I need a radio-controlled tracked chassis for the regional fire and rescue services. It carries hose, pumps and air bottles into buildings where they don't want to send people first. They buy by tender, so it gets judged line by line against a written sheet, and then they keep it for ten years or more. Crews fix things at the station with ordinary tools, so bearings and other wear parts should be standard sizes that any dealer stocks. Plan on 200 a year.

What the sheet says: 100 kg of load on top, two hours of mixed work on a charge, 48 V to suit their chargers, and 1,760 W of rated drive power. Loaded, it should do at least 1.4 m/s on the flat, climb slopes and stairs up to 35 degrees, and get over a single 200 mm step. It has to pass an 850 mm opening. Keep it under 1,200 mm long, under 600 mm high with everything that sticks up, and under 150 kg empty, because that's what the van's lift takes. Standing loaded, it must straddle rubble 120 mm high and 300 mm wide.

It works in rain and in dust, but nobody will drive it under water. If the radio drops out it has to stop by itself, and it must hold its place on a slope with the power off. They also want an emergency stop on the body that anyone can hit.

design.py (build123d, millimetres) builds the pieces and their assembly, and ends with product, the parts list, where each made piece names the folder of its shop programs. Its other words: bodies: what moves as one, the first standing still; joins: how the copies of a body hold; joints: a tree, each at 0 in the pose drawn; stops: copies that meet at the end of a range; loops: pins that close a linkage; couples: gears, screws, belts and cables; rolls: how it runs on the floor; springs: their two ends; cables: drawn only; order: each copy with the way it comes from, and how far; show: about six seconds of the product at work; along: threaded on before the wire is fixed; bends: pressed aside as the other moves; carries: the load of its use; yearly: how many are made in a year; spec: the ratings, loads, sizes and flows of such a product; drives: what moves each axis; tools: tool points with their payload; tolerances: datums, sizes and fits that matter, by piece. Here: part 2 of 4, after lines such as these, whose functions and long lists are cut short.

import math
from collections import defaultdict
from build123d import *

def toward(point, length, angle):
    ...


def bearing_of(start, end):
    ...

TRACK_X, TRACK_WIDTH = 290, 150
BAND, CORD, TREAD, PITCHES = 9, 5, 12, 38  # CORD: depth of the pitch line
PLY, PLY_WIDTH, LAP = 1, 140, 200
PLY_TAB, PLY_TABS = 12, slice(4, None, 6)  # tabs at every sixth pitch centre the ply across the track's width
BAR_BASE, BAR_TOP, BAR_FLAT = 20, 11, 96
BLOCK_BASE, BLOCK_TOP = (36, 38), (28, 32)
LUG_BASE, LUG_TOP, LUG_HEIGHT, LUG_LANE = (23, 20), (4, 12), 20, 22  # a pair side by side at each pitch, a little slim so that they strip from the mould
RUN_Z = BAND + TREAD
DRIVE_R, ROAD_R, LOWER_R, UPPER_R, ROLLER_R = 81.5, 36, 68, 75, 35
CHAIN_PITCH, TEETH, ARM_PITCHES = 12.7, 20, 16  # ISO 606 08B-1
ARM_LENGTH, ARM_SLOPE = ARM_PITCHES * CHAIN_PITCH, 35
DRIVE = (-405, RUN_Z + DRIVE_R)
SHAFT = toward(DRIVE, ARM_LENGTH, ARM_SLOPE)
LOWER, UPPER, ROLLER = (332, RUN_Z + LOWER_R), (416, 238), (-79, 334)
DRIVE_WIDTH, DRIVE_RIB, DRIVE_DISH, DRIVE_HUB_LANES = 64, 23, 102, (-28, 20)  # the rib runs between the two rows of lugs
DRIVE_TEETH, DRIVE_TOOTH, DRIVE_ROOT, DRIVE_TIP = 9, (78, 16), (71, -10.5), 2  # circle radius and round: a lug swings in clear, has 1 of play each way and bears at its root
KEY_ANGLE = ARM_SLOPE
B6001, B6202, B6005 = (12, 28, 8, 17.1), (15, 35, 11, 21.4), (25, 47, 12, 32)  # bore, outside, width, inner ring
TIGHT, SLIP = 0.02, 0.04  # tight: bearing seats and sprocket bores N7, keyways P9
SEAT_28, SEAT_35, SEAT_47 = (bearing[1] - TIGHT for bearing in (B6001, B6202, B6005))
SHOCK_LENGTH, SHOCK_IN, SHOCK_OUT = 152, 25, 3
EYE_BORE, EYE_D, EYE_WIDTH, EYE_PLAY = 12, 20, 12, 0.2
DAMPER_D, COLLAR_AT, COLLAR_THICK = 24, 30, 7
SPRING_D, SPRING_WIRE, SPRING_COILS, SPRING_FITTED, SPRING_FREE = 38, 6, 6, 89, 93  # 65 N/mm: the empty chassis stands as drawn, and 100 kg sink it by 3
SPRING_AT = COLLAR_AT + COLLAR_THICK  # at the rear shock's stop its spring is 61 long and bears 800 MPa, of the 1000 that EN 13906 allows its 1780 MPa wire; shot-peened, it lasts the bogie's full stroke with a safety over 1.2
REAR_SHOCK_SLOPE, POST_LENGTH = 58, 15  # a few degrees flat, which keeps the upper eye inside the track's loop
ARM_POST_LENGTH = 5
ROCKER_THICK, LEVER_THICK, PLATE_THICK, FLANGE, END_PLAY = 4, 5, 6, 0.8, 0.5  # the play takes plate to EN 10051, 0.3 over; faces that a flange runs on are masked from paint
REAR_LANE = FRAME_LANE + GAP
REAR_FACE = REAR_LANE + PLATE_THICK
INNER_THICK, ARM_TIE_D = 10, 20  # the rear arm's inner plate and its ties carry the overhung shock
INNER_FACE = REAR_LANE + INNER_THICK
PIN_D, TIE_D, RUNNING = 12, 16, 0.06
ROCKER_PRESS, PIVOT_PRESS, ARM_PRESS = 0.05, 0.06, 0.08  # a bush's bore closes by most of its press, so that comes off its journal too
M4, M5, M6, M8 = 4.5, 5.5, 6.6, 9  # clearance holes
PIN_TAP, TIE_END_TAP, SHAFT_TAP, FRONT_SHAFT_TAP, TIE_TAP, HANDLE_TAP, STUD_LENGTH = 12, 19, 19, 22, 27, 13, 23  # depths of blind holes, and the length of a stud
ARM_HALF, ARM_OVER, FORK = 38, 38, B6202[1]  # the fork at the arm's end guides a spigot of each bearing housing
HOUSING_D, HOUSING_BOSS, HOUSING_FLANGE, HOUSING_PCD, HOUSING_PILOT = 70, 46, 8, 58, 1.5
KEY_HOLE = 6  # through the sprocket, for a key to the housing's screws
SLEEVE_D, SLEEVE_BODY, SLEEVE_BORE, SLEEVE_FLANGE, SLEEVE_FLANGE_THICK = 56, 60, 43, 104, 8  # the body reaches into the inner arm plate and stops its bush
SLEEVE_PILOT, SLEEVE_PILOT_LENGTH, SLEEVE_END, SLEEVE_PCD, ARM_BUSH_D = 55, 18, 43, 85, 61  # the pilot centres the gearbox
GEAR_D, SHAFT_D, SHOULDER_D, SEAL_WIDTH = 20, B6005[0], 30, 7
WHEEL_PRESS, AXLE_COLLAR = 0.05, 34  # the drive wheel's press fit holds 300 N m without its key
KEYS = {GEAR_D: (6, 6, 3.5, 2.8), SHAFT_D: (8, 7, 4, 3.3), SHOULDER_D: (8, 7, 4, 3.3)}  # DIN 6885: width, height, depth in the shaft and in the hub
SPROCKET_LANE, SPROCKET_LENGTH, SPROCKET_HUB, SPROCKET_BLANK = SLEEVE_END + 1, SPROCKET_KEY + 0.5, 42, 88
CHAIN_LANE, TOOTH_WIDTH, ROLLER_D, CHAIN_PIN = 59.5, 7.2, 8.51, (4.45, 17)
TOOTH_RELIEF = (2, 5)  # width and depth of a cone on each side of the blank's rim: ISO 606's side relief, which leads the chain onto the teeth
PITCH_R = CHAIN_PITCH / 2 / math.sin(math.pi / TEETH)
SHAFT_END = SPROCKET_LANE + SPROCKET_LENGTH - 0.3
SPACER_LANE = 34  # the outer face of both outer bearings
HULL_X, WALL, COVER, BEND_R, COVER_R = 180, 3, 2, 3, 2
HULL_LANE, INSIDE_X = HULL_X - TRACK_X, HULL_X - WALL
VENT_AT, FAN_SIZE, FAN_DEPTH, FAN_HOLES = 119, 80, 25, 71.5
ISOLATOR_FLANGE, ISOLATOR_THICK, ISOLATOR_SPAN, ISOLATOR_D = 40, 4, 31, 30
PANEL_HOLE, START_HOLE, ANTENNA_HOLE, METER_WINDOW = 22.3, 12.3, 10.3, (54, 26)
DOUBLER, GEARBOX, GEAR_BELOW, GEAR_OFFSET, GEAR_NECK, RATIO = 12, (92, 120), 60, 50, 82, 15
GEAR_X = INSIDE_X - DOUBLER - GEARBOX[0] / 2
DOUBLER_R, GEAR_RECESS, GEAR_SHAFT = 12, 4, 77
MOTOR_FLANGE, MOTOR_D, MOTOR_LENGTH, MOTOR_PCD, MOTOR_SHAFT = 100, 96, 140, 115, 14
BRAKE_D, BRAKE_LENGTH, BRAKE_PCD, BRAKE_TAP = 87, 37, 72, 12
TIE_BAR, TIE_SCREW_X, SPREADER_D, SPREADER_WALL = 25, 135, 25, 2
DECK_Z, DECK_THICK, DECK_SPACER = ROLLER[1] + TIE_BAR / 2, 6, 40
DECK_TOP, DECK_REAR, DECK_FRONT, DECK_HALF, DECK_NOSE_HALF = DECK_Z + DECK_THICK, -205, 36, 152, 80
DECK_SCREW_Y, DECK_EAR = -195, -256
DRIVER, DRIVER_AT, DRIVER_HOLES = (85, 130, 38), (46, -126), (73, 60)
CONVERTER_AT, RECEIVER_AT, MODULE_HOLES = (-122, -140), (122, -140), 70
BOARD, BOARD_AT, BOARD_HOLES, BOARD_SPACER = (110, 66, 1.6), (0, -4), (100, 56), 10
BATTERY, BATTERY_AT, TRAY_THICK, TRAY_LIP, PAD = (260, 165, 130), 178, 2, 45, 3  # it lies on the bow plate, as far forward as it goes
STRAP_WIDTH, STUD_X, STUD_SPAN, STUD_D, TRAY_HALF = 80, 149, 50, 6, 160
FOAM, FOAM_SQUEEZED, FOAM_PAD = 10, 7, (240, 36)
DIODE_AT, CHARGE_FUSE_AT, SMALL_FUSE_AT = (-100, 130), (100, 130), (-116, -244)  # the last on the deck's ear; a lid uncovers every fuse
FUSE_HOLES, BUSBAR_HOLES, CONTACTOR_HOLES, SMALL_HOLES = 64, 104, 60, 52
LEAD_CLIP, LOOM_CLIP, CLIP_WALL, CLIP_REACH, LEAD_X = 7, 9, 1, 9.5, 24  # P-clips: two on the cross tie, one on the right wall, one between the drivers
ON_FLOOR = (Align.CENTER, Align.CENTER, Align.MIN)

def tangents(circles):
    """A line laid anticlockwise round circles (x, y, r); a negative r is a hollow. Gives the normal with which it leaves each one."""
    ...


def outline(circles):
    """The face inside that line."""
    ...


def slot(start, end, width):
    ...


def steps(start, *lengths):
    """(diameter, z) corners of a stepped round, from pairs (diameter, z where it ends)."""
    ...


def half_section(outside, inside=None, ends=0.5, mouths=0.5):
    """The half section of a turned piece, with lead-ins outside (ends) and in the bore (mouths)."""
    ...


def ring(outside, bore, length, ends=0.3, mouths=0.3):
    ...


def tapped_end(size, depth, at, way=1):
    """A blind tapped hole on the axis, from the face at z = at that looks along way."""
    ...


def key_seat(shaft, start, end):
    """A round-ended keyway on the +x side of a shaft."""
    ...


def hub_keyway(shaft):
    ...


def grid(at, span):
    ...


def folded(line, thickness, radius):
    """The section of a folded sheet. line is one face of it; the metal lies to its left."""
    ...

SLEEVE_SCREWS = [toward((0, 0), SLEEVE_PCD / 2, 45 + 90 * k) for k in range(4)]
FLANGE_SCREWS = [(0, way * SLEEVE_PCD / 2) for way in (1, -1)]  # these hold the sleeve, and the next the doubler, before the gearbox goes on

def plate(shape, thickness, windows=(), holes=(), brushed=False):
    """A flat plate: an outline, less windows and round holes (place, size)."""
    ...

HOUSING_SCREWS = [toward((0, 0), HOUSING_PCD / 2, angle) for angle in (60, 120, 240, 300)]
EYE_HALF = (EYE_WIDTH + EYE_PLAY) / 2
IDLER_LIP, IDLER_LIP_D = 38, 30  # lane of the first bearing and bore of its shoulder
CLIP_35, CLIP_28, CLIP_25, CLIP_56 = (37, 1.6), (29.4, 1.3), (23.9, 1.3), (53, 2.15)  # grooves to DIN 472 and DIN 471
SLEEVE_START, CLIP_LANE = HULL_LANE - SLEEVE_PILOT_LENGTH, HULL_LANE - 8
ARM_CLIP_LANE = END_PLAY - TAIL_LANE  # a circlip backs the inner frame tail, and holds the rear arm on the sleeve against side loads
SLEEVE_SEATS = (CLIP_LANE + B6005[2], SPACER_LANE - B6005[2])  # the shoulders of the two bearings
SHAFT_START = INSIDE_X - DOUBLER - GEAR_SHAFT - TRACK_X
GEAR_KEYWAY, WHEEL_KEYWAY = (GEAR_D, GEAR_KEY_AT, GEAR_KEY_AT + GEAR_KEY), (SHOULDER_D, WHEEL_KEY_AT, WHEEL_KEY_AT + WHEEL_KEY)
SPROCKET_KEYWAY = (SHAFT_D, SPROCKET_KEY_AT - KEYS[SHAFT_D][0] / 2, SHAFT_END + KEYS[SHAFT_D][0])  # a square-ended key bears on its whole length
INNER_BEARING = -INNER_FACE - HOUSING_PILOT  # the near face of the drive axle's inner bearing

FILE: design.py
def make_pivot_sleeve():
    journal = SLEEVE_D - RUNNING - ARM_PRESS
    outside = steps(SLEEVE_START, (SLEEVE_PILOT, HULL_LANE), (SLEEVE_FLANGE, HULL_LANE + SLEEVE_FLANGE_THICK),
                    (SLEEVE_BODY, -REAR_FACE - 1), (journal, ARM_CLIP_LANE), (CLIP_56[0], ARM_CLIP_LANE + CLIP_56[1]), (journal, SLEEVE_END))
    bore = steps(SLEEVE_START, (B6005[1] + 0.5, CLIP_LANE - 1), (SEAT_47, SLEEVE_SEATS[0]), (SLEEVE_BORE, SLEEVE_SEATS[1]), (SEAT_47, SLEEVE_END))
    with BuildPart() as part:
        revolve(half_section(outside, bore, 1), Axis.Z)
        for places, size in ((SLEEVE_SCREWS, M8), (FLANGE_SCREWS, M6)):
            with Locations(*places):
                Hole(size / 2)
    return part.part


def make_upper_shaft():
    profile = steps(SHAFT_START, (GEAR_D - SLIP, SLEEVE_START), (SHAFT_D, CLIP_LANE - CLIP_25[1]), (CLIP_25[0], CLIP_LANE), (SHAFT_D, SLEEVE_SEATS[0]),
                    (SHOULDER_D, SLEEVE_SEATS[1]), (SHAFT_D, SHAFT_END))
    with BuildPart() as part:
        revolve(half_section(profile, ends=0.8), Axis.Z)
        key_seat(*GEAR_KEYWAY)
        key_seat(*SPROCKET_KEYWAY)
        tapped_end(8, SHAFT_TAP, SHAFT_END)
    return part.part


def make_drive_axle():
    inner, outer = DRIVE_HUB_LANES
    profile = [*steps(INNER_BEARING - B6202[2] + END_PLAY, (B6202[0], INNER_BEARING + END_PLAY), (20, inner - 2), (AXLE_COLLAR, inner), (SHOULDER_D + WHEEL_PRESS, outer)),
               (SHOULDER_D - 0.6, SLEEVE_SEATS[1]), *steps(SLEEVE_SEATS[1], (SHAFT_D, SHAFT_END))]
    with BuildPart() as part:
        revolve(half_section(profile, ends=0.8), Axis.Z)
        key_seat(*WHEEL_KEYWAY)
        key_seat(*SPROCKET_KEYWAY)
        tapped_end(8, SHAFT_TAP, SHAFT_END)
    return part.part


def make_shaft_spacer():
    return ring(SHOULDER_D, SHAFT_D + 0.1, SPROCKET_LANE - SPACER_LANE, 0.5)


def screwed_ring(outside, bore, hole, ends=0.5):
    """A turned piece with the four holes of a housing's screws."""
    with BuildPart() as part:
        revolve(half_section(outside, bore, ends, 0.3), Axis.Z)
        with Locations(*HOUSING_SCREWS):
            Hole(hole / 2)
    return part.part


def make_outer_housing():
    """It lies inside the arm plate, which leaves the sprocket room for its long hub."""
    start, end = SLEEVE_SEATS[1], REAR_FACE - 0.5
    return screwed_ring(steps(start, (HOUSING_D, REAR_LANE), (FORK - SLIP, end)), steps(start, (SEAT_47, SPACER_LANE), (SLEEVE_BORE, SPACER_LANE + 0.5), (SHOULDER_D + 1, end)), 6)


def make_clamp_ring():
    """It takes the heads of the outer housing's screws, and the jack screw pushes it."""
    return screwed_ring(steps(0, (HOUSING_D, HOUSING_FLANGE)), steps(0, (SPROCKET_HUB + 2, HOUSING_FLANGE)), M6, 1)


REAR_SHOCK_LANE = HULL_LANE + POST_LENGTH + EYE_HALF
POST_LANE = REAR_SHOCK_LANE + EYE_HALF + ARM_POST_LENGTH
INNER_HOUSING_LENGTH, INNER_SEAT = -POST_LANE - INNER_FACE, HOUSING_PILOT + B6202[2]


def make_inner_housing():
    back = INNER_SEAT + 6
    outside = [*steps(0, (HOUSING_D, HOUSING_FLANGE - 0.5)), (HOUSING_D - 1, HOUSING_FLANGE), *steps(HOUSING_FLANGE, (HOUSING_BOSS, back - 0.5)), (HOUSING_BOSS - 1, back),
               *steps(back, (26, INNER_HOUSING_LENGTH))]
    return screwed_ring(outside, steps(0, (SEAT_35, INNER_SEAT), (IDLER_LIP_D, INNER_SEAT + 1), (8, INNER_HOUSING_LENGTH)), M6)


def make_nut_ring():
    """It lies inside the arm plate; its spigot runs in the fork and centres the inner housing."""
    end = INNER_THICK + HOUSING_PILOT - 0.1
    return screwed_ring(steps(-PLATE_THICK, (HOUSING_D, 0), (FORK - SLIP, end)), steps(-PLATE_THICK, (IDLER_LIP_D, end)), 6)


TOOTH_LANE = CHAIN_LANE - TOOTH_WIDTH / 2


def sprocket_teeth():
    """Seats for the 8.51 rollers, the first on +x."""
    return outline([(*toward((0, 0), radius, (k + half) * 360 / TEETH), round_) for k in range(TEETH)
                    for radius, half, round_ in ((PITCH_R + 0.1, 0, -ROLLER_D / 2 - 0.15), (PITCH_R + 1.4, 0.5, 1.1))])


def sprocket_blank(stock=0):
    end, face, (width, depth) = SPROCKET_LANE + SPROCKET_LENGTH, TOOTH_LANE + TOOTH_WIDTH, TOOTH_RELIEF
    rim = [(SPROCKET_BLANK - 2 * depth, TOOTH_LANE), *steps(TOOTH_LANE + width, (SPROCKET_BLANK, face - width)), (SPROCKET_BLANK - 2 * depth, face)]
    outside = [(SHOULDER_D + 0.6, SPROCKET_LANE), *steps(SPROCKET_LANE + 1.5, (SPROCKET_HUB, TOOTH_LANE)), *rim, *steps(face, (SPROCKET_HUB, end - 0.5)), (SPROCKET_HUB - 1, end)]
    with BuildPart() as blank:
        revolve(half_section(outside, steps(SPROCKET_LANE, (SHAFT_D - TIGHT - 2 * stock, end)), 0, 0.3 + stock), Axis.Z)
    return blank.part


def make_sprocket():
    blank = sprocket_blank()
    with BuildPart() as part:
        extrude(Plane.XY.offset(SPROCKET_LANE) * sprocket_teeth(), SPROCKET_LENGTH, dir=(0, 0, 1))
        add(blank, mode=Mode.INTERSECT)
        hub_keyway(SHAFT_D)
        with Locations(*HOUSING_SCREWS):
            Hole(KEY_HOLE / 2)
    return part.part


def make_chain():
    """52 links of 08B-1; x runs from the upper shaft to the drive axle."""
    wrap = [toward((0, 0), PITCH_R, 90 + k * 360 / TEETH) for k in range(TEETH // 2)] + [(k * CHAIN_PITCH, -PITCH_R) for k in range(ARM_PITCHES)]
    pins = wrap + [(ARM_LENGTH - x, -y) for x, y in wrap]
    inside, leaf, depth = 7.75 / 2, 1.6, 11.6
    with BuildPart() as part:
        with Locations(*pins):
            Cylinder(ROLLER_D / 2, 2 * inside)
            Cylinder(CHAIN_PIN[0] / 2, CHAIN_PIN[1])
        band = slot((0, 0), (ARM_LENGTH, 0), 2 * PITCH_R + 10) - slot((0, 0), (ARM_LENGTH, 0), 2 * PITCH_R - 10)
        links = [slot(a, b, depth) for a, b in zip(pins[::2], pins[1::2])]
        for way in (1, -1):
            extrude(Pos(0, 0, way * inside) * band, leaf, dir=(0, 0, way))
            extrude([Pos(0, 0, way * (inside + leaf)) * link for link in links], leaf, dir=(0, 0, way))
    return part.part


# ---------------------------------------------------------------- track
TRACK_WHEELS = [(*DRIVE, DRIVE_R), (*LOWER, LOWER_R), (*UPPER, UPPER_R), (*ROLLER, ROLLER_R)]
TRACK_PHASE = (KEY_ANGLE - 270) * DRIVE_TEETH / 360 % 1


def track_line(depth):
    return [(y, z, radius + depth) for y, z, radius in TRACK_WHEELS]


def track_stations():
    """A plane on the inner face at each pitch, from the drive wheel forward and in step with its gaps: x along the track, z outward."""
    circles = track_line(CORD)
    normals, spans = tangents(circles), []
    for circle, following, normal, next_normal in zip(circles, circles[1:] + circles[:1], normals, normals[1:] + normals[:1]):
        spans.append((math.dist(toward(circle, circle[2], normal), toward(following, following[2], normal)), circle, normal, False))
        spans.append((math.radians((next_normal - normal) % 360) * following[2], following, normal, True))
    pitch, stations = sum(span[0] for span in spans) / PITCHES, []
    for k in range(PITCHES):
        along = (k + TRACK_PHASE) * pitch
        for length, circle, normal, curved in spans:
            if along < length:
                break
            along -= length
        normal += math.degrees(along / circle[2]) * curved
        point = toward(toward(circle, circle[2] - CORD, normal), along * (not curved), normal + 90)
        stations.append(Plane(point, x_dir=toward((0, 0), 1, normal + 90), z_dir=toward((0, 0), 1, normal)))
    return stations


def frustum(base, top, root, start, end):
    """A tapered block about z from start to end, carried on straight to its root inside the band."""
    def profile(plane, k):
        half = [(base[k] / 2, root), (base[k] / 2, start), (top[k] / 2, end)]
        return plane * Face(Wire.make_polygon(half + [(-x, z) for x, z in half[::-1]]))

    with BuildPart() as block:
        extrude(profile(Plane.XZ, 0), TRACK_WIDTH, both=True)
        extrude(profile(Plane.YZ, 1), TRACK_WIDTH, both=True, mode=Mode.INTERSECT)
    return block.part


LAP_AT = DRIVE[0] + 10


def ply_line(depth, step_at):
    """A face of the cord ply. It comes off the drive wheel one thickness further in, and steps out again at an end of the lap."""
    (y, z, radius), *others = track_line(depth)
    step = [(step_at, RUN_Z - depth + rise, 0) for rise in (PLY, 0)]
    return [(y, z + PLY / 2, radius - PLY / 2), *step, *others]


def make_track_cord():
    with BuildPart() as cut:
        Box(2000, 2000, PLY_WIDTH)
        with Locations(*track_stations()[PLY_TABS]):
            Box(PLY_TAB, TRACK_WIDTH, 2 * BAND)
    with BuildPart() as part:
        extrude(outline(ply_line(CORD + PLY / 2, LAP_AT)) - outline(ply_line(CORD - PLY / 2, LAP_AT + LAP)), TRACK_WIDTH / 2, both=True)
        add(cut.part, mode=Mode.INTERSECT)
    return part.part


def make_track():
    """An endless rubber track, as it lies on its wheels; z runs across it."""
    crown = BAND + TREAD
    with BuildPart() as tread:
        add(frustum((BAR_BASE, TRACK_WIDTH), (BAR_TOP, BAR_FLAT), BAND - 2, BAND + 1.5, crown))
        add(frustum(BLOCK_BASE, BLOCK_TOP, BAND - 5, BAND + 0.5, crown))
    lug, cord = frustum(LUG_BASE, LUG_TOP, 1, -0.5, -LUG_HEIGHT), make_track_cord()
    with BuildPart() as part:
        extrude(outline(track_line(BAND)) - outline(track_line(0)), TRACK_WIDTH / 2, both=True)
        add([station * tread.part for station in track_stations()])
        add([Pos(0, 0, way * LUG_LANE) * (station * lug) for way in (1, -1) for station in track_stations()])
        add(cord, mode=Mode.SUBTRACT)
    return part.part


# ---------------------------------------------------------------- shocks; z runs from the body's eye to the rod's
DAMPER_END, PISTON_AT, PISTON, ROD_D = 92, 77, 6, 8
SEAT_AT = SPRING_AT + SPRING_FITTED


def shock_eye(at):
    with Locations(Plane((0, 0, at), z_dir=(1, 0, 0))):
        Cylinder(EYE_D / 2, EYE_WIDTH)
        Hole(EYE_BORE / 2)


def make_shock_body():
    with BuildPart() as part:
        revolve(half_section([(11, 7), (11, 11), (DAMPER_D, 17), (DAMPER_D, DAMPER_END)]), Axis.Z)
        with Locations((0, 0, PISTON_AT - SHOCK_IN)):
            Cylinder(9, SHOCK_IN + PISTON + SHOCK_OUT, align=ON_FLOOR, mode=Mode.SUBTRACT)
        tapped_end(ROD_D + 0.1, DAMPER_END - PISTON_AT, DAMPER_END)
        shock_eye(0)
    return part.part


def make_shock_rod():
    profile = steps(PISTON_AT, (17.9, PISTON_AT + PISTON), (ROD_D, SEAT_AT - 3), (25, SEAT_AT), (SPRING_D, SEAT_AT + 3))
    with BuildPart() as part:
        revolve(half_section(profile + [(18, SEAT_AT + 8), (11, SHOCK_LENGTH - 12), (11, SHOCK_LENGTH - 7)], ends=0), Axis.Z)
        shock_eye(SHOCK_LENGTH)
    return part.part


def make_shock_collar():
    with BuildPart() as part:
        revolve(half_section(steps(COLLAR_AT, (40, SPRING_AT)), steps(COLLAR_AT, (DAMPER_D, SPRING_AT)), 1, 0), Axis.Z)
        with PolarLocations(21, 12):
            Hole(2.5)
    return part.part


def make_shock_spring():
    return ring(SPRING_D, SPRING_D - 2 * SPRING_WIRE, SPRING_FITTED, 0, 0)


# ---------------------------------------------------------------- gear motors
MOTOR_SCREWS = [toward((0, 0), MOTOR_PCD / 2, 45 + 90 * k) for k in range(4)]
BRAKE_SCREWS = [toward((0, 0), BRAKE_PCD / 2, 120 * k) for k in range(3)]
GEAR_ABOVE = DECK_Z - DECK_SPACER - SHAFT[1]
GEAR_TAP, GEAR_FLANGE, MOTOR_NOSE = 20, 12, 30
DECK_HOLE_Y = DECK_SCREW_Y - SHAFT[0]


def make_gearbox_case():
    """The same from both sides: the output runs along x through the origin, the motor's face looks along +y."""
    width, length = GEARBOX
    face = Plane((0, GEAR_NECK, GEAR_OFFSET), x_dir=(1, 0, 0), z_dir=(0, 1, 0))
    with BuildPart() as part:
        with Locations((0, 0, -GEAR_BELOW)):
            Box(width - 12, length, GEAR_BELOW + GEAR_ABOVE, align=ON_FLOOR)
        fillet(part.edges().filter_by(Axis.X), 10)
        with Locations(Plane.YZ):
            Cylinder(SLEEVE_FLANGE / 2, width)
        with Locations(face):
            Cylinder(32, GEAR_NECK, align=(Align.CENTER, Align.CENTER, Align.MAX))
            Box(MOTOR_FLANGE, MOTOR_FLANGE, GEAR_FLANGE, align=(Align.CENTER, Align.CENTER, Align.MAX))
            Hole(40, 3)
            Hole(10, 6)
            with Locations((0, 0, -5)):
                Cylinder(14.1, GEAR_NECK + 40, align=(Align.CENTER, Align.CENTER, Align.MAX), mode=Mode.SUBTRACT)
            with Locations(*MOTOR_SCREWS):
                Hole(6 / 2, GEAR_FLANGE)
        with Locations(Plane.YZ):
            Hole(17.55)
            Cylinder(37, 32, mode=Mode.SUBTRACT)
        for way in (1, -1):
            with Locations(Plane((way * width / 2, 0, 0), x_dir=(0, 1, 0), z_dir=(way, 0, 0))):
                Hole((SLEEVE_PILOT + SLIP) / 2, GEAR_RECESS)
                with Locations(*SLEEVE_SCREWS):
                    Hole(8 / 2, GEAR_TAP)
        with Locations((0, DECK_HOLE_Y, GEAR_ABOVE)):
            Hole(5 / 2, 12)
    return part.part


def make_gearbox_output():
    half = GEARBOX[0] / 2 - GEAR_RECESS - 1
    with BuildPart() as part:
        revolve(half_section(steps(-half, (35, -15.9), (71, 15.9), (35, half)), steps(-half, (GEAR_D, half))), Axis.Z)
        hub_keyway(GEAR_D)
    return part.part


def shaft_flat(start, length):
    with Locations((MOTOR_SHAFT / 2 - 1.5, -10, start)):
        Box(5, 20, length, align=Align.MIN, mode=Mode.SUBTRACT)


def make_gearbox_input():
    """z = 0 is the motor's face; its bore has a flat."""
    with BuildPart() as bore:
        with Locations((0, 0, -MOTOR_NOSE - 2)):
            Cylinder(MOTOR_SHAFT / 2 + 0.02, MOTOR_NOSE, align=ON_FLOOR)
        shaft_flat(-MOTOR_NOSE - 2, MOTOR_NOSE)
    with BuildPart() as part:
        revolve(half_section(steps(-GEAR_NECK - 44.9, (28.1, -5.1))), Axis.Z)
        add(bore.part, mode=Mode.SUBTRACT)
    return part.part


LEAD_BOX, LEAD_BOX_AT, PHASE_X, HALL_X, SOCKET_LENGTH, BRAKE_SOCKET = (30, 44, 34), 45, 52, 65, 8, 25


def make_motor_stator():
    """z = 0 is the flange's face and the tail is toward +z; the lead box is on -x, with a keyed socket for the phases and one for the sensors."""
    with BuildPart() as part:
        with BuildSketch():
            RectangleRounded(MOTOR_FLANGE, MOTOR_FLANGE, 8)
            with Locations(*MOTOR_SCREWS):
                Circle(M6 / 2, mode=Mode.SUBTRACT)
        extrude(amount=10)
        revolve(half_section(steps(-2.8, (79.9, 0), (MOTOR_D, MOTOR_LENGTH)), ends=1), Axis.Z)
        with Locations((-MOTOR_D / 2 - LEAD_BOX[0] / 2 + 3, 0, LEAD_BOX_AT)):
            Box(LEAD_BOX[0], LEAD_BOX[2], LEAD_BOX[1], align=ON_FLOOR)
        for x, size in ((PHASE_X, 14), (HALL_X, 8)):
            with Locations((x - GEAR_X, 0, LEAD_BOX_AT - SOCKET_LENGTH)):
                Cylinder(size / 2, SOCKET_LENGTH, align=ON_FLOOR)
        Hole(MOTOR_SHAFT / 2 + 0.05)
        with Locations((0, 0, 20)):
            Cylinder(26, MOTOR_LENGTH - 45, align=ON_FLOOR, mode=Mode.SUBTRACT)
        with Locations((0, 0, MOTOR_LENGTH)), Locations(*BRAKE_SCREWS):
            Hole(4 / 2, BRAKE_TAP)
    return part.part


def make_motor_rotor():
    with BuildPart() as part:
        revolve(half_section(steps(-MOTOR_NOSE, (MOTOR_SHAFT, 20.1), (51, MOTOR_LENGTH - 25.1), (MOTOR_SHAFT, MOTOR_LENGTH + 20))), Axis.Z)
        shaft_flat(-MOTOR_NOSE, MOTOR_NOSE - 3)
        shaft_flat(MOTOR_LENGTH + 1, 20)
    return part.part


def make_brake_body():
    with BuildPart() as part:
        revolve(half_section(steps(0, (BRAKE_D, 4), (BRAKE_D - 4, 14), (BRAKE_D, BRAKE_LENGTH)), steps(0, (20, 4), (62, 12), (20, BRAKE_LENGTH)), 1), Axis.Z)
        with Locations(*BRAKE_SCREWS):
            Hole(M4 / 2)
        with Locations((-BRAKE_SOCKET, 0, BRAKE_LENGTH)):
            Box(10, 14, SOCKET_LENGTH, align=ON_FLOOR)
    return part.part


def make_brake_disc():
    with BuildPart() as bore:
        Cylinder(MOTOR_SHAFT / 2 + 0.02, 20, align=ON_FLOOR)
        shaft_flat(0, 20)
    with BuildPart() as part:
        revolve(half_section(steps(2, (19, 4.1), (60, 11.9), (19, 18))), Axis.Z)
        add(bore.part, mode=Mode.SUBTRACT)
    return part.part


# ---------------------------------------------------------------- battery, deck and electrics
DRIVER_SCREWS = [p for way in (1, -1) for p in grid((way * DRIVER_AT[0], DRIVER_AT[1]), DRIVER_HOLES)]
MODULE_SCREWS = [(x, y + way * MODULE_HOLES / 2) for x, y in (CONVERTER_AT, RECEIVER_AT) for way in (1, -1)]
DECK_SCREWS = [p for way in (1, -1) for p in ((way * GEAR_X, DECK_SCREW_Y), (way * TIE_SCREW_X, ROLLER[0]))]
BOARD_SCREWS = grid(BOARD_AT, BOARD_HOLES)
LOOM_SCREW = DRIVER_SCREWS[2]
EAR_SCREWS = [(SMALL_FUSE_AT[0] + way * SMALL_HOLES / 2, SMALL_FUSE_AT[1]) for way in (1, -1)]


def make_deck():
    side = [(DECK_HALF - 5, -65, 5), (DECK_NOSE_HALF + 10, -50, -10), (DECK_NOSE_HALF - 5, DECK_FRONT - 5, 5)]
    ear = [(5 - DECK_HALF, DECK_EAR + 5, 5), (-DECK_NOSE_HALF - 5, DECK_EAR + 5, 5), (5 - DECK_NOSE_HALF, DECK_REAR - 5, -5)]
    shape = outline([(DECK_HALF - 5, DECK_REAR + 5, 5), *side, *((-x, y, r) for x, y, r in side[::-1]), *ear])
    holes = [*((p, M5) for p in DECK_SCREWS), *((p, 5) for p in EAR_SCREWS), *((p, 4) for p in DRIVER_SCREWS + MODULE_SCREWS), *((p, 3) for p in BOARD_SCREWS)]
    return plate(shape, DECK_THICK, holes=holes)


# The battery's pieces: z runs inward from the bow plate, and y up its slope.
TRAY_INSIDE = BATTERY[1] / 2 + FOAM_SQUEEZED
STRAP_INSIDE, STRAP_HEIGHT = BATTERY[0] / 2 + 2, PAD + BATTERY[2] + FOAM_SQUEEZED


def make_battery_tray():
    section = folded([(TRAY_INSIDE, TRAY_LIP), (TRAY_INSIDE, TRAY_THICK), (-TRAY_INSIDE, TRAY_THICK), (-TRAY_INSIDE, TRAY_LIP)], TRAY_THICK, COVER_R)
    with BuildPart() as part:
        extrude(Plane.YZ * section, TRAY_HALF, both=True)
        with GridLocations(2 * STUD_X, STUD_SPAN, 2, 2):
            Hole(M6 / 2)
    return part.part


STRAP_LINE = [(-TRAY_HALF, 0), (-STRAP_INSIDE, 0), (-STRAP_INSIDE, STRAP_HEIGHT), (STRAP_INSIDE, STRAP_HEIGHT), (STRAP_INSIDE, 0), (TRAY_HALF, 0)]


def make_battery_strap():
    with BuildPart() as part:
        extrude(Plane.XZ * folded(STRAP_LINE, TRAY_THICK, COVER_R), STRAP_WIDTH / 2, both=True)
        with GridLocations(2 * STUD_X, STUD_SPAN, 2, 2):
            Hole(M6 / 2)
    return part.part


def make_battery_pad():
    with BuildPart() as part:
        with BuildSketch():
            RectangleRounded(*BATTERY[:2], 4)
        extrude(amount=PAD)
    return part.part


def make_strap_pad():
    with BuildPart() as part:
        with BuildSketch():
            RectangleRounded(*FOAM_PAD, 4)
        extrude(amount=FOAM)
    return part.part


BATTERY_POLES, PLUG_Y, CHARGE_PLUG_X = (6, LEAD_X), -61, 100
PLUG, PLUG_SOCKET, CHARGE_PLUG = (36, 16, 60), (42, 22, 15), (16, 12, 20)
PLUG_X = sum(BATTERY_POLES) / 2


def make_battery():
    """Both sockets are on top, where a hand reaches them once the front cover is off."""
    with BuildPart() as part:
        Box(*BATTERY, align=ON_FLOOR)
        fillet(part.edges(), 5)
        with Locations((PLUG_X, PLUG_Y, BATTERY[2])):
            Box(*PLUG_SOCKET, align=ON_FLOOR)
            Box(*PLUG, align=ON_FLOOR, mode=Mode.SUBTRACT)
        with Locations((CHARGE_PLUG_X, PLUG_Y, BATTERY[2])):
            Box(*CHARGE_PLUG, align=ON_FLOOR)
    return part.part


def make_battery_plug():
    with BuildPart() as part:
        Box(*PLUG, align=ON_FLOOR)
        fillet(part.edges().group_by(Axis.Z)[-1], 2)
    return part.part


def footed(length, width, span):
    """The foot of a part that two M5 screws hold to the floor."""
    Box(length, width, 4, align=ON_FLOOR)
    with GridLocations(span, 0, 2, 1):
        Hole(M5 / 2)


def boots(places, level, size=14):
    """Terminals under their rubber boots; a lead leaves the top of each."""
    with Locations(*[(x, y, level) for x, y in places]):
        Cone(size / 2, size / 2 - 2, BOOT_HEIGHT, align=ON_FLOOR)


BOOT_HEIGHT, BLOCK_HEIGHT, CONTACTOR_HEIGHT = 14, 18, 56
FUSE_STUDS, BUSBAR_STUDS, CONTACTOR_STUDS = [(-15, 0), (15, 0)], [(-38, 0), (-20, 0), (LEAD_X, 0), (39, 0)], [(-2, -11), (2, 14)]
SMALL_TABS = [(12, 0), (-12, 0)]


def make_fuse_holder():
    with BuildPart() as part:
        footed(FUSE_HOLES + 12, 24, FUSE_HOLES)
        Box(48, 24, BLOCK_HEIGHT, align=ON_FLOOR)
        Box(14, 12, BLOCK_HEIGHT + 7, align=ON_FLOOR)
        boots(FUSE_STUDS, BLOCK_HEIGHT)
    return part.part


def small_block(width):
    """A part with two small terminals."""
    footed(SMALL_HOLES + 12, 16, SMALL_HOLES)
    Box(36, width, BLOCK_HEIGHT, align=ON_FLOOR)
    boots(SMALL_TABS, BLOCK_HEIGHT, 9)


def make_small_fuse():
    with BuildPart() as part:
        small_block(16)
        Box(12, 5, BLOCK_HEIGHT + 8, align=ON_FLOOR)
    return part.part


def make_blocking_diode():
    with BuildPart() as part:
        small_block(20)
    return part.part


def make_precharge_resistor():
    with BuildPart() as part:
        small_block(16)
        with Locations((0, 0, BLOCK_HEIGHT)), GridLocations(0, 5, 1, 3):
            Box(12, 2, 4, mode=Mode.SUBTRACT)
    return part.part


RELAY_WIDTH = 24


def make_precharge_relay():
    with BuildPart() as part:
        small_block(RELAY_WIDTH)
    return part.part


def cable_clip(bore, hole):
    """A P-clip: the origin is its screw, and its loop lies along y on the -x side."""
    with BuildPart() as part:
        with BuildSketch():
            with Locations((-CLIP_REACH, 0)):
                Rectangle(CLIP_REACH + 5, 10, align=(Align.MIN, Align.CENTER))
            Circle(hole / 2, mode=Mode.SUBTRACT)
        extrude(amount=CLIP_WALL)
        with Locations(Plane((-CLIP_REACH, 0, bore / 2 + CLIP_WALL), z_dir=(0, 1, 0))):
            Cylinder(bore / 2 + CLIP_WALL, 10)
            Hole(bore / 2 + 0.05)
    return part.part

def make_busbar():
    with BuildPart() as part:
        footed(BUSBAR_HOLES + 12, 18, BUSBAR_HOLES)
        Box(88, 18, BLOCK_HEIGHT, align=ON_FLOOR)
        boots(BUSBAR_STUDS, BLOCK_HEIGHT)
    return part.part


def make_contactor():
    with BuildPart() as part:
        footed(CONTACTOR_HOLES + 12, 20, CONTACTOR_HOLES)
        Cylinder(22, CONTACTOR_HEIGHT, align=ON_FLOOR)
        boots(CONTACTOR_STUDS, CONTACTOR_HEIGHT)
    return part.part


TERMINAL_Z = 12


def make_motor_driver():
    width, length, height = DRIVER
    with BuildPart() as part:
        Box(width, length, 4, align=ON_FLOOR)
        with GridLocations(*DRIVER_HOLES, 2, 2):
            Hole(M4 / 2)
        Box(width - 24, length - 28, height, align=ON_FLOOR)
        with Locations((0, 0, height)), GridLocations(8, 0, 7, 1):
            Box(4.5, length, 24, mode=Mode.SUBTRACT)
        with Locations((0, 6 - length / 2, 0)):
            Box(width, 12, 18, align=ON_FLOOR)
        with Locations((0, length / 2 - 7, 0)):
            Box(24, 14, 18, align=ON_FLOOR)
    return part.part


def eared_module(width, length, height, inboard):
    Box(16, MODULE_HOLES + 10, 4, align=ON_FLOOR)
    with GridLocations(0, MODULE_HOLES, 1, 2):
        Hole(M4 / 2)
    Box(width, length, height, align=ON_FLOOR)
    with Locations((inboard * MODULE_SOCKET_X, 0, TERMINAL_Z)):  # a keyed socket at each end
        Box(12, length + SOCKET_LENGTH, 10)


MODULE_LENGTH, MODULE_SOCKET_X = 58, 14


def make_converter():
    with BuildPart() as part:
        eared_module(48, MODULE_LENGTH, 26, 1)
        with Locations((0, 0, 26)), GridLocations(7, 0, 6, 1):
            Box(3.5, MODULE_LENGTH, 8, mode=Mode.SUBTRACT)
    return part.part


def make_receiver():
    with BuildPart() as part:
        eared_module(44, MODULE_LENGTH, 20, -1)
        fillet(part.edges().group_by(Axis.Z)[-1], 2)
    return part.part


def make_control_board():
    with BuildPart() as part:
        Box(*BOARD, align=ON_FLOOR)
        with GridLocations(*BOARD_HOLES, 2, 2):
            Hole(3.2 / 2)
    return part.part


# Panel parts: z = 0 is the panel's outer face.
def make_stop_button():
    with BuildPart() as part:
        revolve(half_section([*steps(-16, (22, 0), (25, 4), (21, 17), (30, 23)), (26, 26), (14, 27.5)], ends=0), Axis.Z)
    return part.part


def make_stop_contact():
    with BuildPart() as part:
        with Locations((0, 0, -COVER)):
            Box(30, 30, 42, align=(Align.CENTER, Align.CENTER, Align.MAX))
            Hole(22 / 2, 16)
    return part.part


ISOLATOR_DEPTH, ISOLATOR_STUDS, SPINDLE_D, SPINDLE_END, KNOB_TURN = 42, [(-7.5, 0), (7.5, 0)], 10, -14, 90


def make_isolator():
    """Four screws hold its flange to the panel."""
    with BuildPart() as part:
        with BuildSketch():
            RectangleRounded(ISOLATOR_FLANGE, ISOLATOR_FLANGE, 4)
            with GridLocations(ISOLATOR_SPAN, ISOLATOR_SPAN, 2, 2):
                Circle(M4 / 2, mode=Mode.SUBTRACT)
        extrude(amount=ISOLATOR_THICK)
        Cylinder(ISOLATOR_D / 2, ISOLATOR_DEPTH, align=(Align.CENTER, Align.CENTER, Align.MAX))
        revolve(half_section(steps(SPINDLE_END - 0.1, (SPINDLE_D + 8.2, SPINDLE_END + 6.1), (SPINDLE_D + 0.1, ISOLATOR_THICK)), ends=0), Axis.Z, mode=Mode.SUBTRACT)
        with Locations(Plane((0, 0, -ISOLATOR_DEPTH), x_dir=(1, 0, 0), z_dir=(0, 0, -1))):
            boots(ISOLATOR_STUDS, 0)
    return part.part


def make_isolator_knob():
    """With the spindle and cam that it turns."""
    seat = ISOLATOR_THICK + 0.1
    with BuildPart() as part:
        revolve(half_section([*steps(SPINDLE_END, (SPINDLE_D + 8, SPINDLE_END + 6), (SPINDLE_D, seat), (34, 14)), (28, 17)], ends=0), Axis.Z)
        with BuildSketch(Plane.XY.offset(12)):
            SlotOverall(42, 11, rotation=20)
        extrude(amount=11)
    return part.part


def make_start_button():
    with BuildPart() as part:
        revolve(half_section(steps(-20, (12, 0), (14.5, 2), (9, 4))), Axis.Z)
    return part.part


CHARGE_DEPTH = 16


def make_charging_socket():
    """With its dust cap on."""
    with BuildPart() as part:
        revolve(half_section(steps(-CHARGE_DEPTH, (12, 0), (15, 2), (14, 8))), Axis.Z)
    return part.part


METER_DEPTH = 20


def make_battery_meter():
    width, height = METER_WINDOW
    with BuildPart() as part:
        Box(width + 5, height + 5, 2.5, align=ON_FLOOR)
        Box(width - 0.2, height - 0.2, METER_DEPTH, align=(Align.CENTER, Align.CENTER, Align.MAX))
        with Locations((0, 0, 2.5)):
            Box(width - 10, height - 8, 1.2, mode=Mode.SUBTRACT)
        for way in (1, -1):  # a sprung catch at each end
            with Locations((way * (width / 2 - 2.1), 0, -METER_DEPTH)):
                Box(2, 12, METER_DEPTH - 1, align=ON_FLOOR, mode=Mode.SUBTRACT)
            with BuildSketch(Plane.XZ):
                Polygon((way * (width / 2 - 0.2), -COVER - 0.05), (way * (width / 2 + 0.5), -COVER - 0.05), (way * (width / 2 - 0.2), -8), align=None)
            extrude(amount=4, both=True)
    return part.part


ANTENNA_STUB, WHIP_LENGTH, WHIP_FOLD, ANTENNA_STUD = 30, 92, 45, 12


def make_antenna():
    with BuildPart() as whip:
        revolve(half_section([(13, 0), (14, 14), (9, 58), (7, 60), (6, WHIP_LENGTH)], ends=0), Axis.Z)
    with BuildPart() as part:
        revolve(half_section([*steps(-ANTENNA_STUD, (10, 0), (14, 16)), (12, 17), (12, ANTENNA_STUB)], ends=0), Axis.Z)
        with Locations(Location((0, 0, ANTENNA_STUB), (-WHIP_FOLD, 0, 0))):
            add(whip.part)
            Cylinder(7.5, 15, rotation=(0, 90, 0))
    return part.part


def make_fan():
    with BuildPart() as part:
        with BuildSketch():
            RectangleRounded(FAN_SIZE, FAN_SIZE, 4)
            Circle(FAN_SIZE / 2 - 2, mode=Mode.SUBTRACT)
            with GridLocations(FAN_HOLES, FAN_HOLES, 2, 2):
                Circle(M4 / 2, mode=Mode.SUBTRACT)
        extrude(amount=FAN_DEPTH)
        Cylinder(15, FAN_DEPTH - 3, align=ON_FLOOR)
        with PolarLocations(FAN_SIZE / 2 - 14, 4, 45):
            Box(28, 3, 2, align=ON_FLOOR)
        with Locations((0, 0, 12)), PolarLocations(24, 7):
            Box(23, 17, 1.2, rotation=(45, 0, 0))
    return part.part


# ---------------------------------------------------------------- standard parts
BUTTON_HEADS = {3: (5.7, 1.65, 2), 4: (7.6, 2.2, 2.5), 5: (9.5, 2.75, 3), 6: (10.5, 3.3, 4), 8: (14, 4.4, 5), 10: (17.5, 5.5, 6)}  # ISO 7380: across, high, key
CAP_HEADS = {4: (7, 3), 6: (10, 5), 8: (13, 6)}  # ISO 4762: across, key
NUTS = {4: (7, 3.2, 5), 5: (8, 4.7, 6.2), 6: (10, 5.2, 7), 8: (13, 6.8, 9.2), 12: (18, 10.8, 14.4), 20: (30, 18, 24)}  # flats, hexagon, in all


def hexagon(flats, start, height, mode=Mode.ADD):
    corners = [(*toward((0, 0), flats / math.sqrt(3), 60 * k), start) for k in range(6)]
    add(Solid.extrude(Face(Wire.make_polygon(corners)), (0, 0, height)), mode=mode)


def button_screw(size, length):
    across, high, key = BUTTON_HEADS[size]
    head = [(across, 0), (across, 0.15 * high), (0.9 * across, 0.4 * high), (0.7 * across, 0.75 * high), (0.47 * across, high)]
    with BuildPart() as part:
        revolve(half_section(steps(-length, (size, 0)) + head, ends=0), Axis.Z)
        hexagon(key, 0.3 * high, high, Mode.SUBTRACT)
    return part.part


def cap_screw(size, length):
    across, key = CAP_HEADS[size]
    with BuildPart() as part:
        revolve(half_section(steps(-length, (size, 0), (across, size))), Axis.Z)
        hexagon(key, 0.45 * size, size, Mode.SUBTRACT)
    return part.part


def hex_bolt(size, length, head):
    with BuildPart() as part:
        revolve(half_section(steps(-length, (size, 0)), ends=0), Axis.Z)
        hexagon(NUTS[size][0], 0, head)
    return part.part


def plain_nut(size, flats, height):
    with BuildPart() as part:
        hexagon(flats, 0, height)
        Hole(size / 2)
    return part.part


def lock_nut(size):
    flats, height, overall = NUTS[size]
    with BuildPart() as part:
        hexagon(flats, 0, height)
        revolve(half_section([(0.94 * flats, height), (0.94 * flats, (height + overall) / 2), (0.8 * flats, overall)], ends=0), Axis.Z)
        Hole(size / 2)
    return part.part


def hex_spacer(size, flats, length, stud):
    with BuildPart() as part:
        hexagon(flats, 0, length)
        Cylinder(size / 2, stud, align=(Align.CENTER, Align.CENTER, Align.MAX))
        tapped_end(size, min(length - 2, 14), length)
    return part.part


def plain_pin(diameter, length):
    with BuildPart() as part:
        revolve(half_section(steps(0, (diameter, length))), Axis.Z)
    return part.part


def inner_ring(sizes):
    return ring(sizes[3], sizes[0], sizes[2], 0, 0.3)


def outer_ring(sizes):
    return ring(sizes[1], sizes[3] + 0.1, sizes[2], 0.3, 0)


def circlip(outside, bore, thickness):
    with BuildPart() as part:
        add(ring(outside, bore, thickness, 0, 0))
        Box(outside, 5, 10, align=(Align.MIN, Align.CENTER, Align.CENTER), mode=Mode.SUBTRACT)
    return part.part


def parallel_key(shaft, length, ends=SlotOverall):
    width, height, *_ = KEYS[shaft]
    with BuildPart() as part:
        with BuildSketch():
            ends(length, width)
        extrude(amount=height)
    return part.part


# ================================================================ where each copy goes, and in what order
PLACES, BODIES = defaultdict(list), defaultdict(list, hull=[])
JOINS, JOINTS, STOPS, LOOPS, COUPLES, SPRINGS, BENDS, DRIVES, ROLLING = [], [], [], [], [], [], [], [], []
LEVER_LIFT, WASHER_M8 = 7, 1.6
UP, DOWN, ACROSS, ROLL_AXIS = [0, 0, 1], [0, 0, -1], [1, 0, 0], [-1, 0, 0]


def copy(piece, place, body="hull"):
    PLACES[piece].append(place.location if isinstance(place, Plane) else place)
    BODIES[body].append(name := f"{piece}-{len(PLACES[piece])}")
    return name


def put(names, way=None, travel=60, **words):
    step = {"put": [names] if isinstance(names, str) else list(names), **words}
    return step | {"from": list(way), "travel": travel} if way else step


def group(name, group_steps, way, travel):
    return [{"group": name, "steps": group_steps}, put("@" + name, way, travel)]


def hinge(name, on, moves, at, axis=ACROSS, **words):
    JOINTS.append({"name": name, "type": "hinge", "on": on, "moves": moves, "at": list(at), "axis": list(axis), **words})


def swing(pivot, eye, anchor, length):
    """How far a link turns about pivot until the shock from its eye to anchor has this length."""
    arm, base = math.dist(pivot, eye), math.dist(pivot, anchor)
    now = (bearing_of(pivot, eye) - bearing_of(pivot, anchor) + 180) % 360 - 180
    return round(math.copysign(math.degrees(math.acos((arm**2 + base**2 - length**2) / (2 * arm * base))), now) - now, 2)


def shifted(point, by):
    return point[0] + by[0], point[1] + by[1]


def on_arm(along, across=0.0):
    return toward(toward(SHAFT, along, 180 + ARM_SLOPE), across, 270 + ARM_SLOPE)
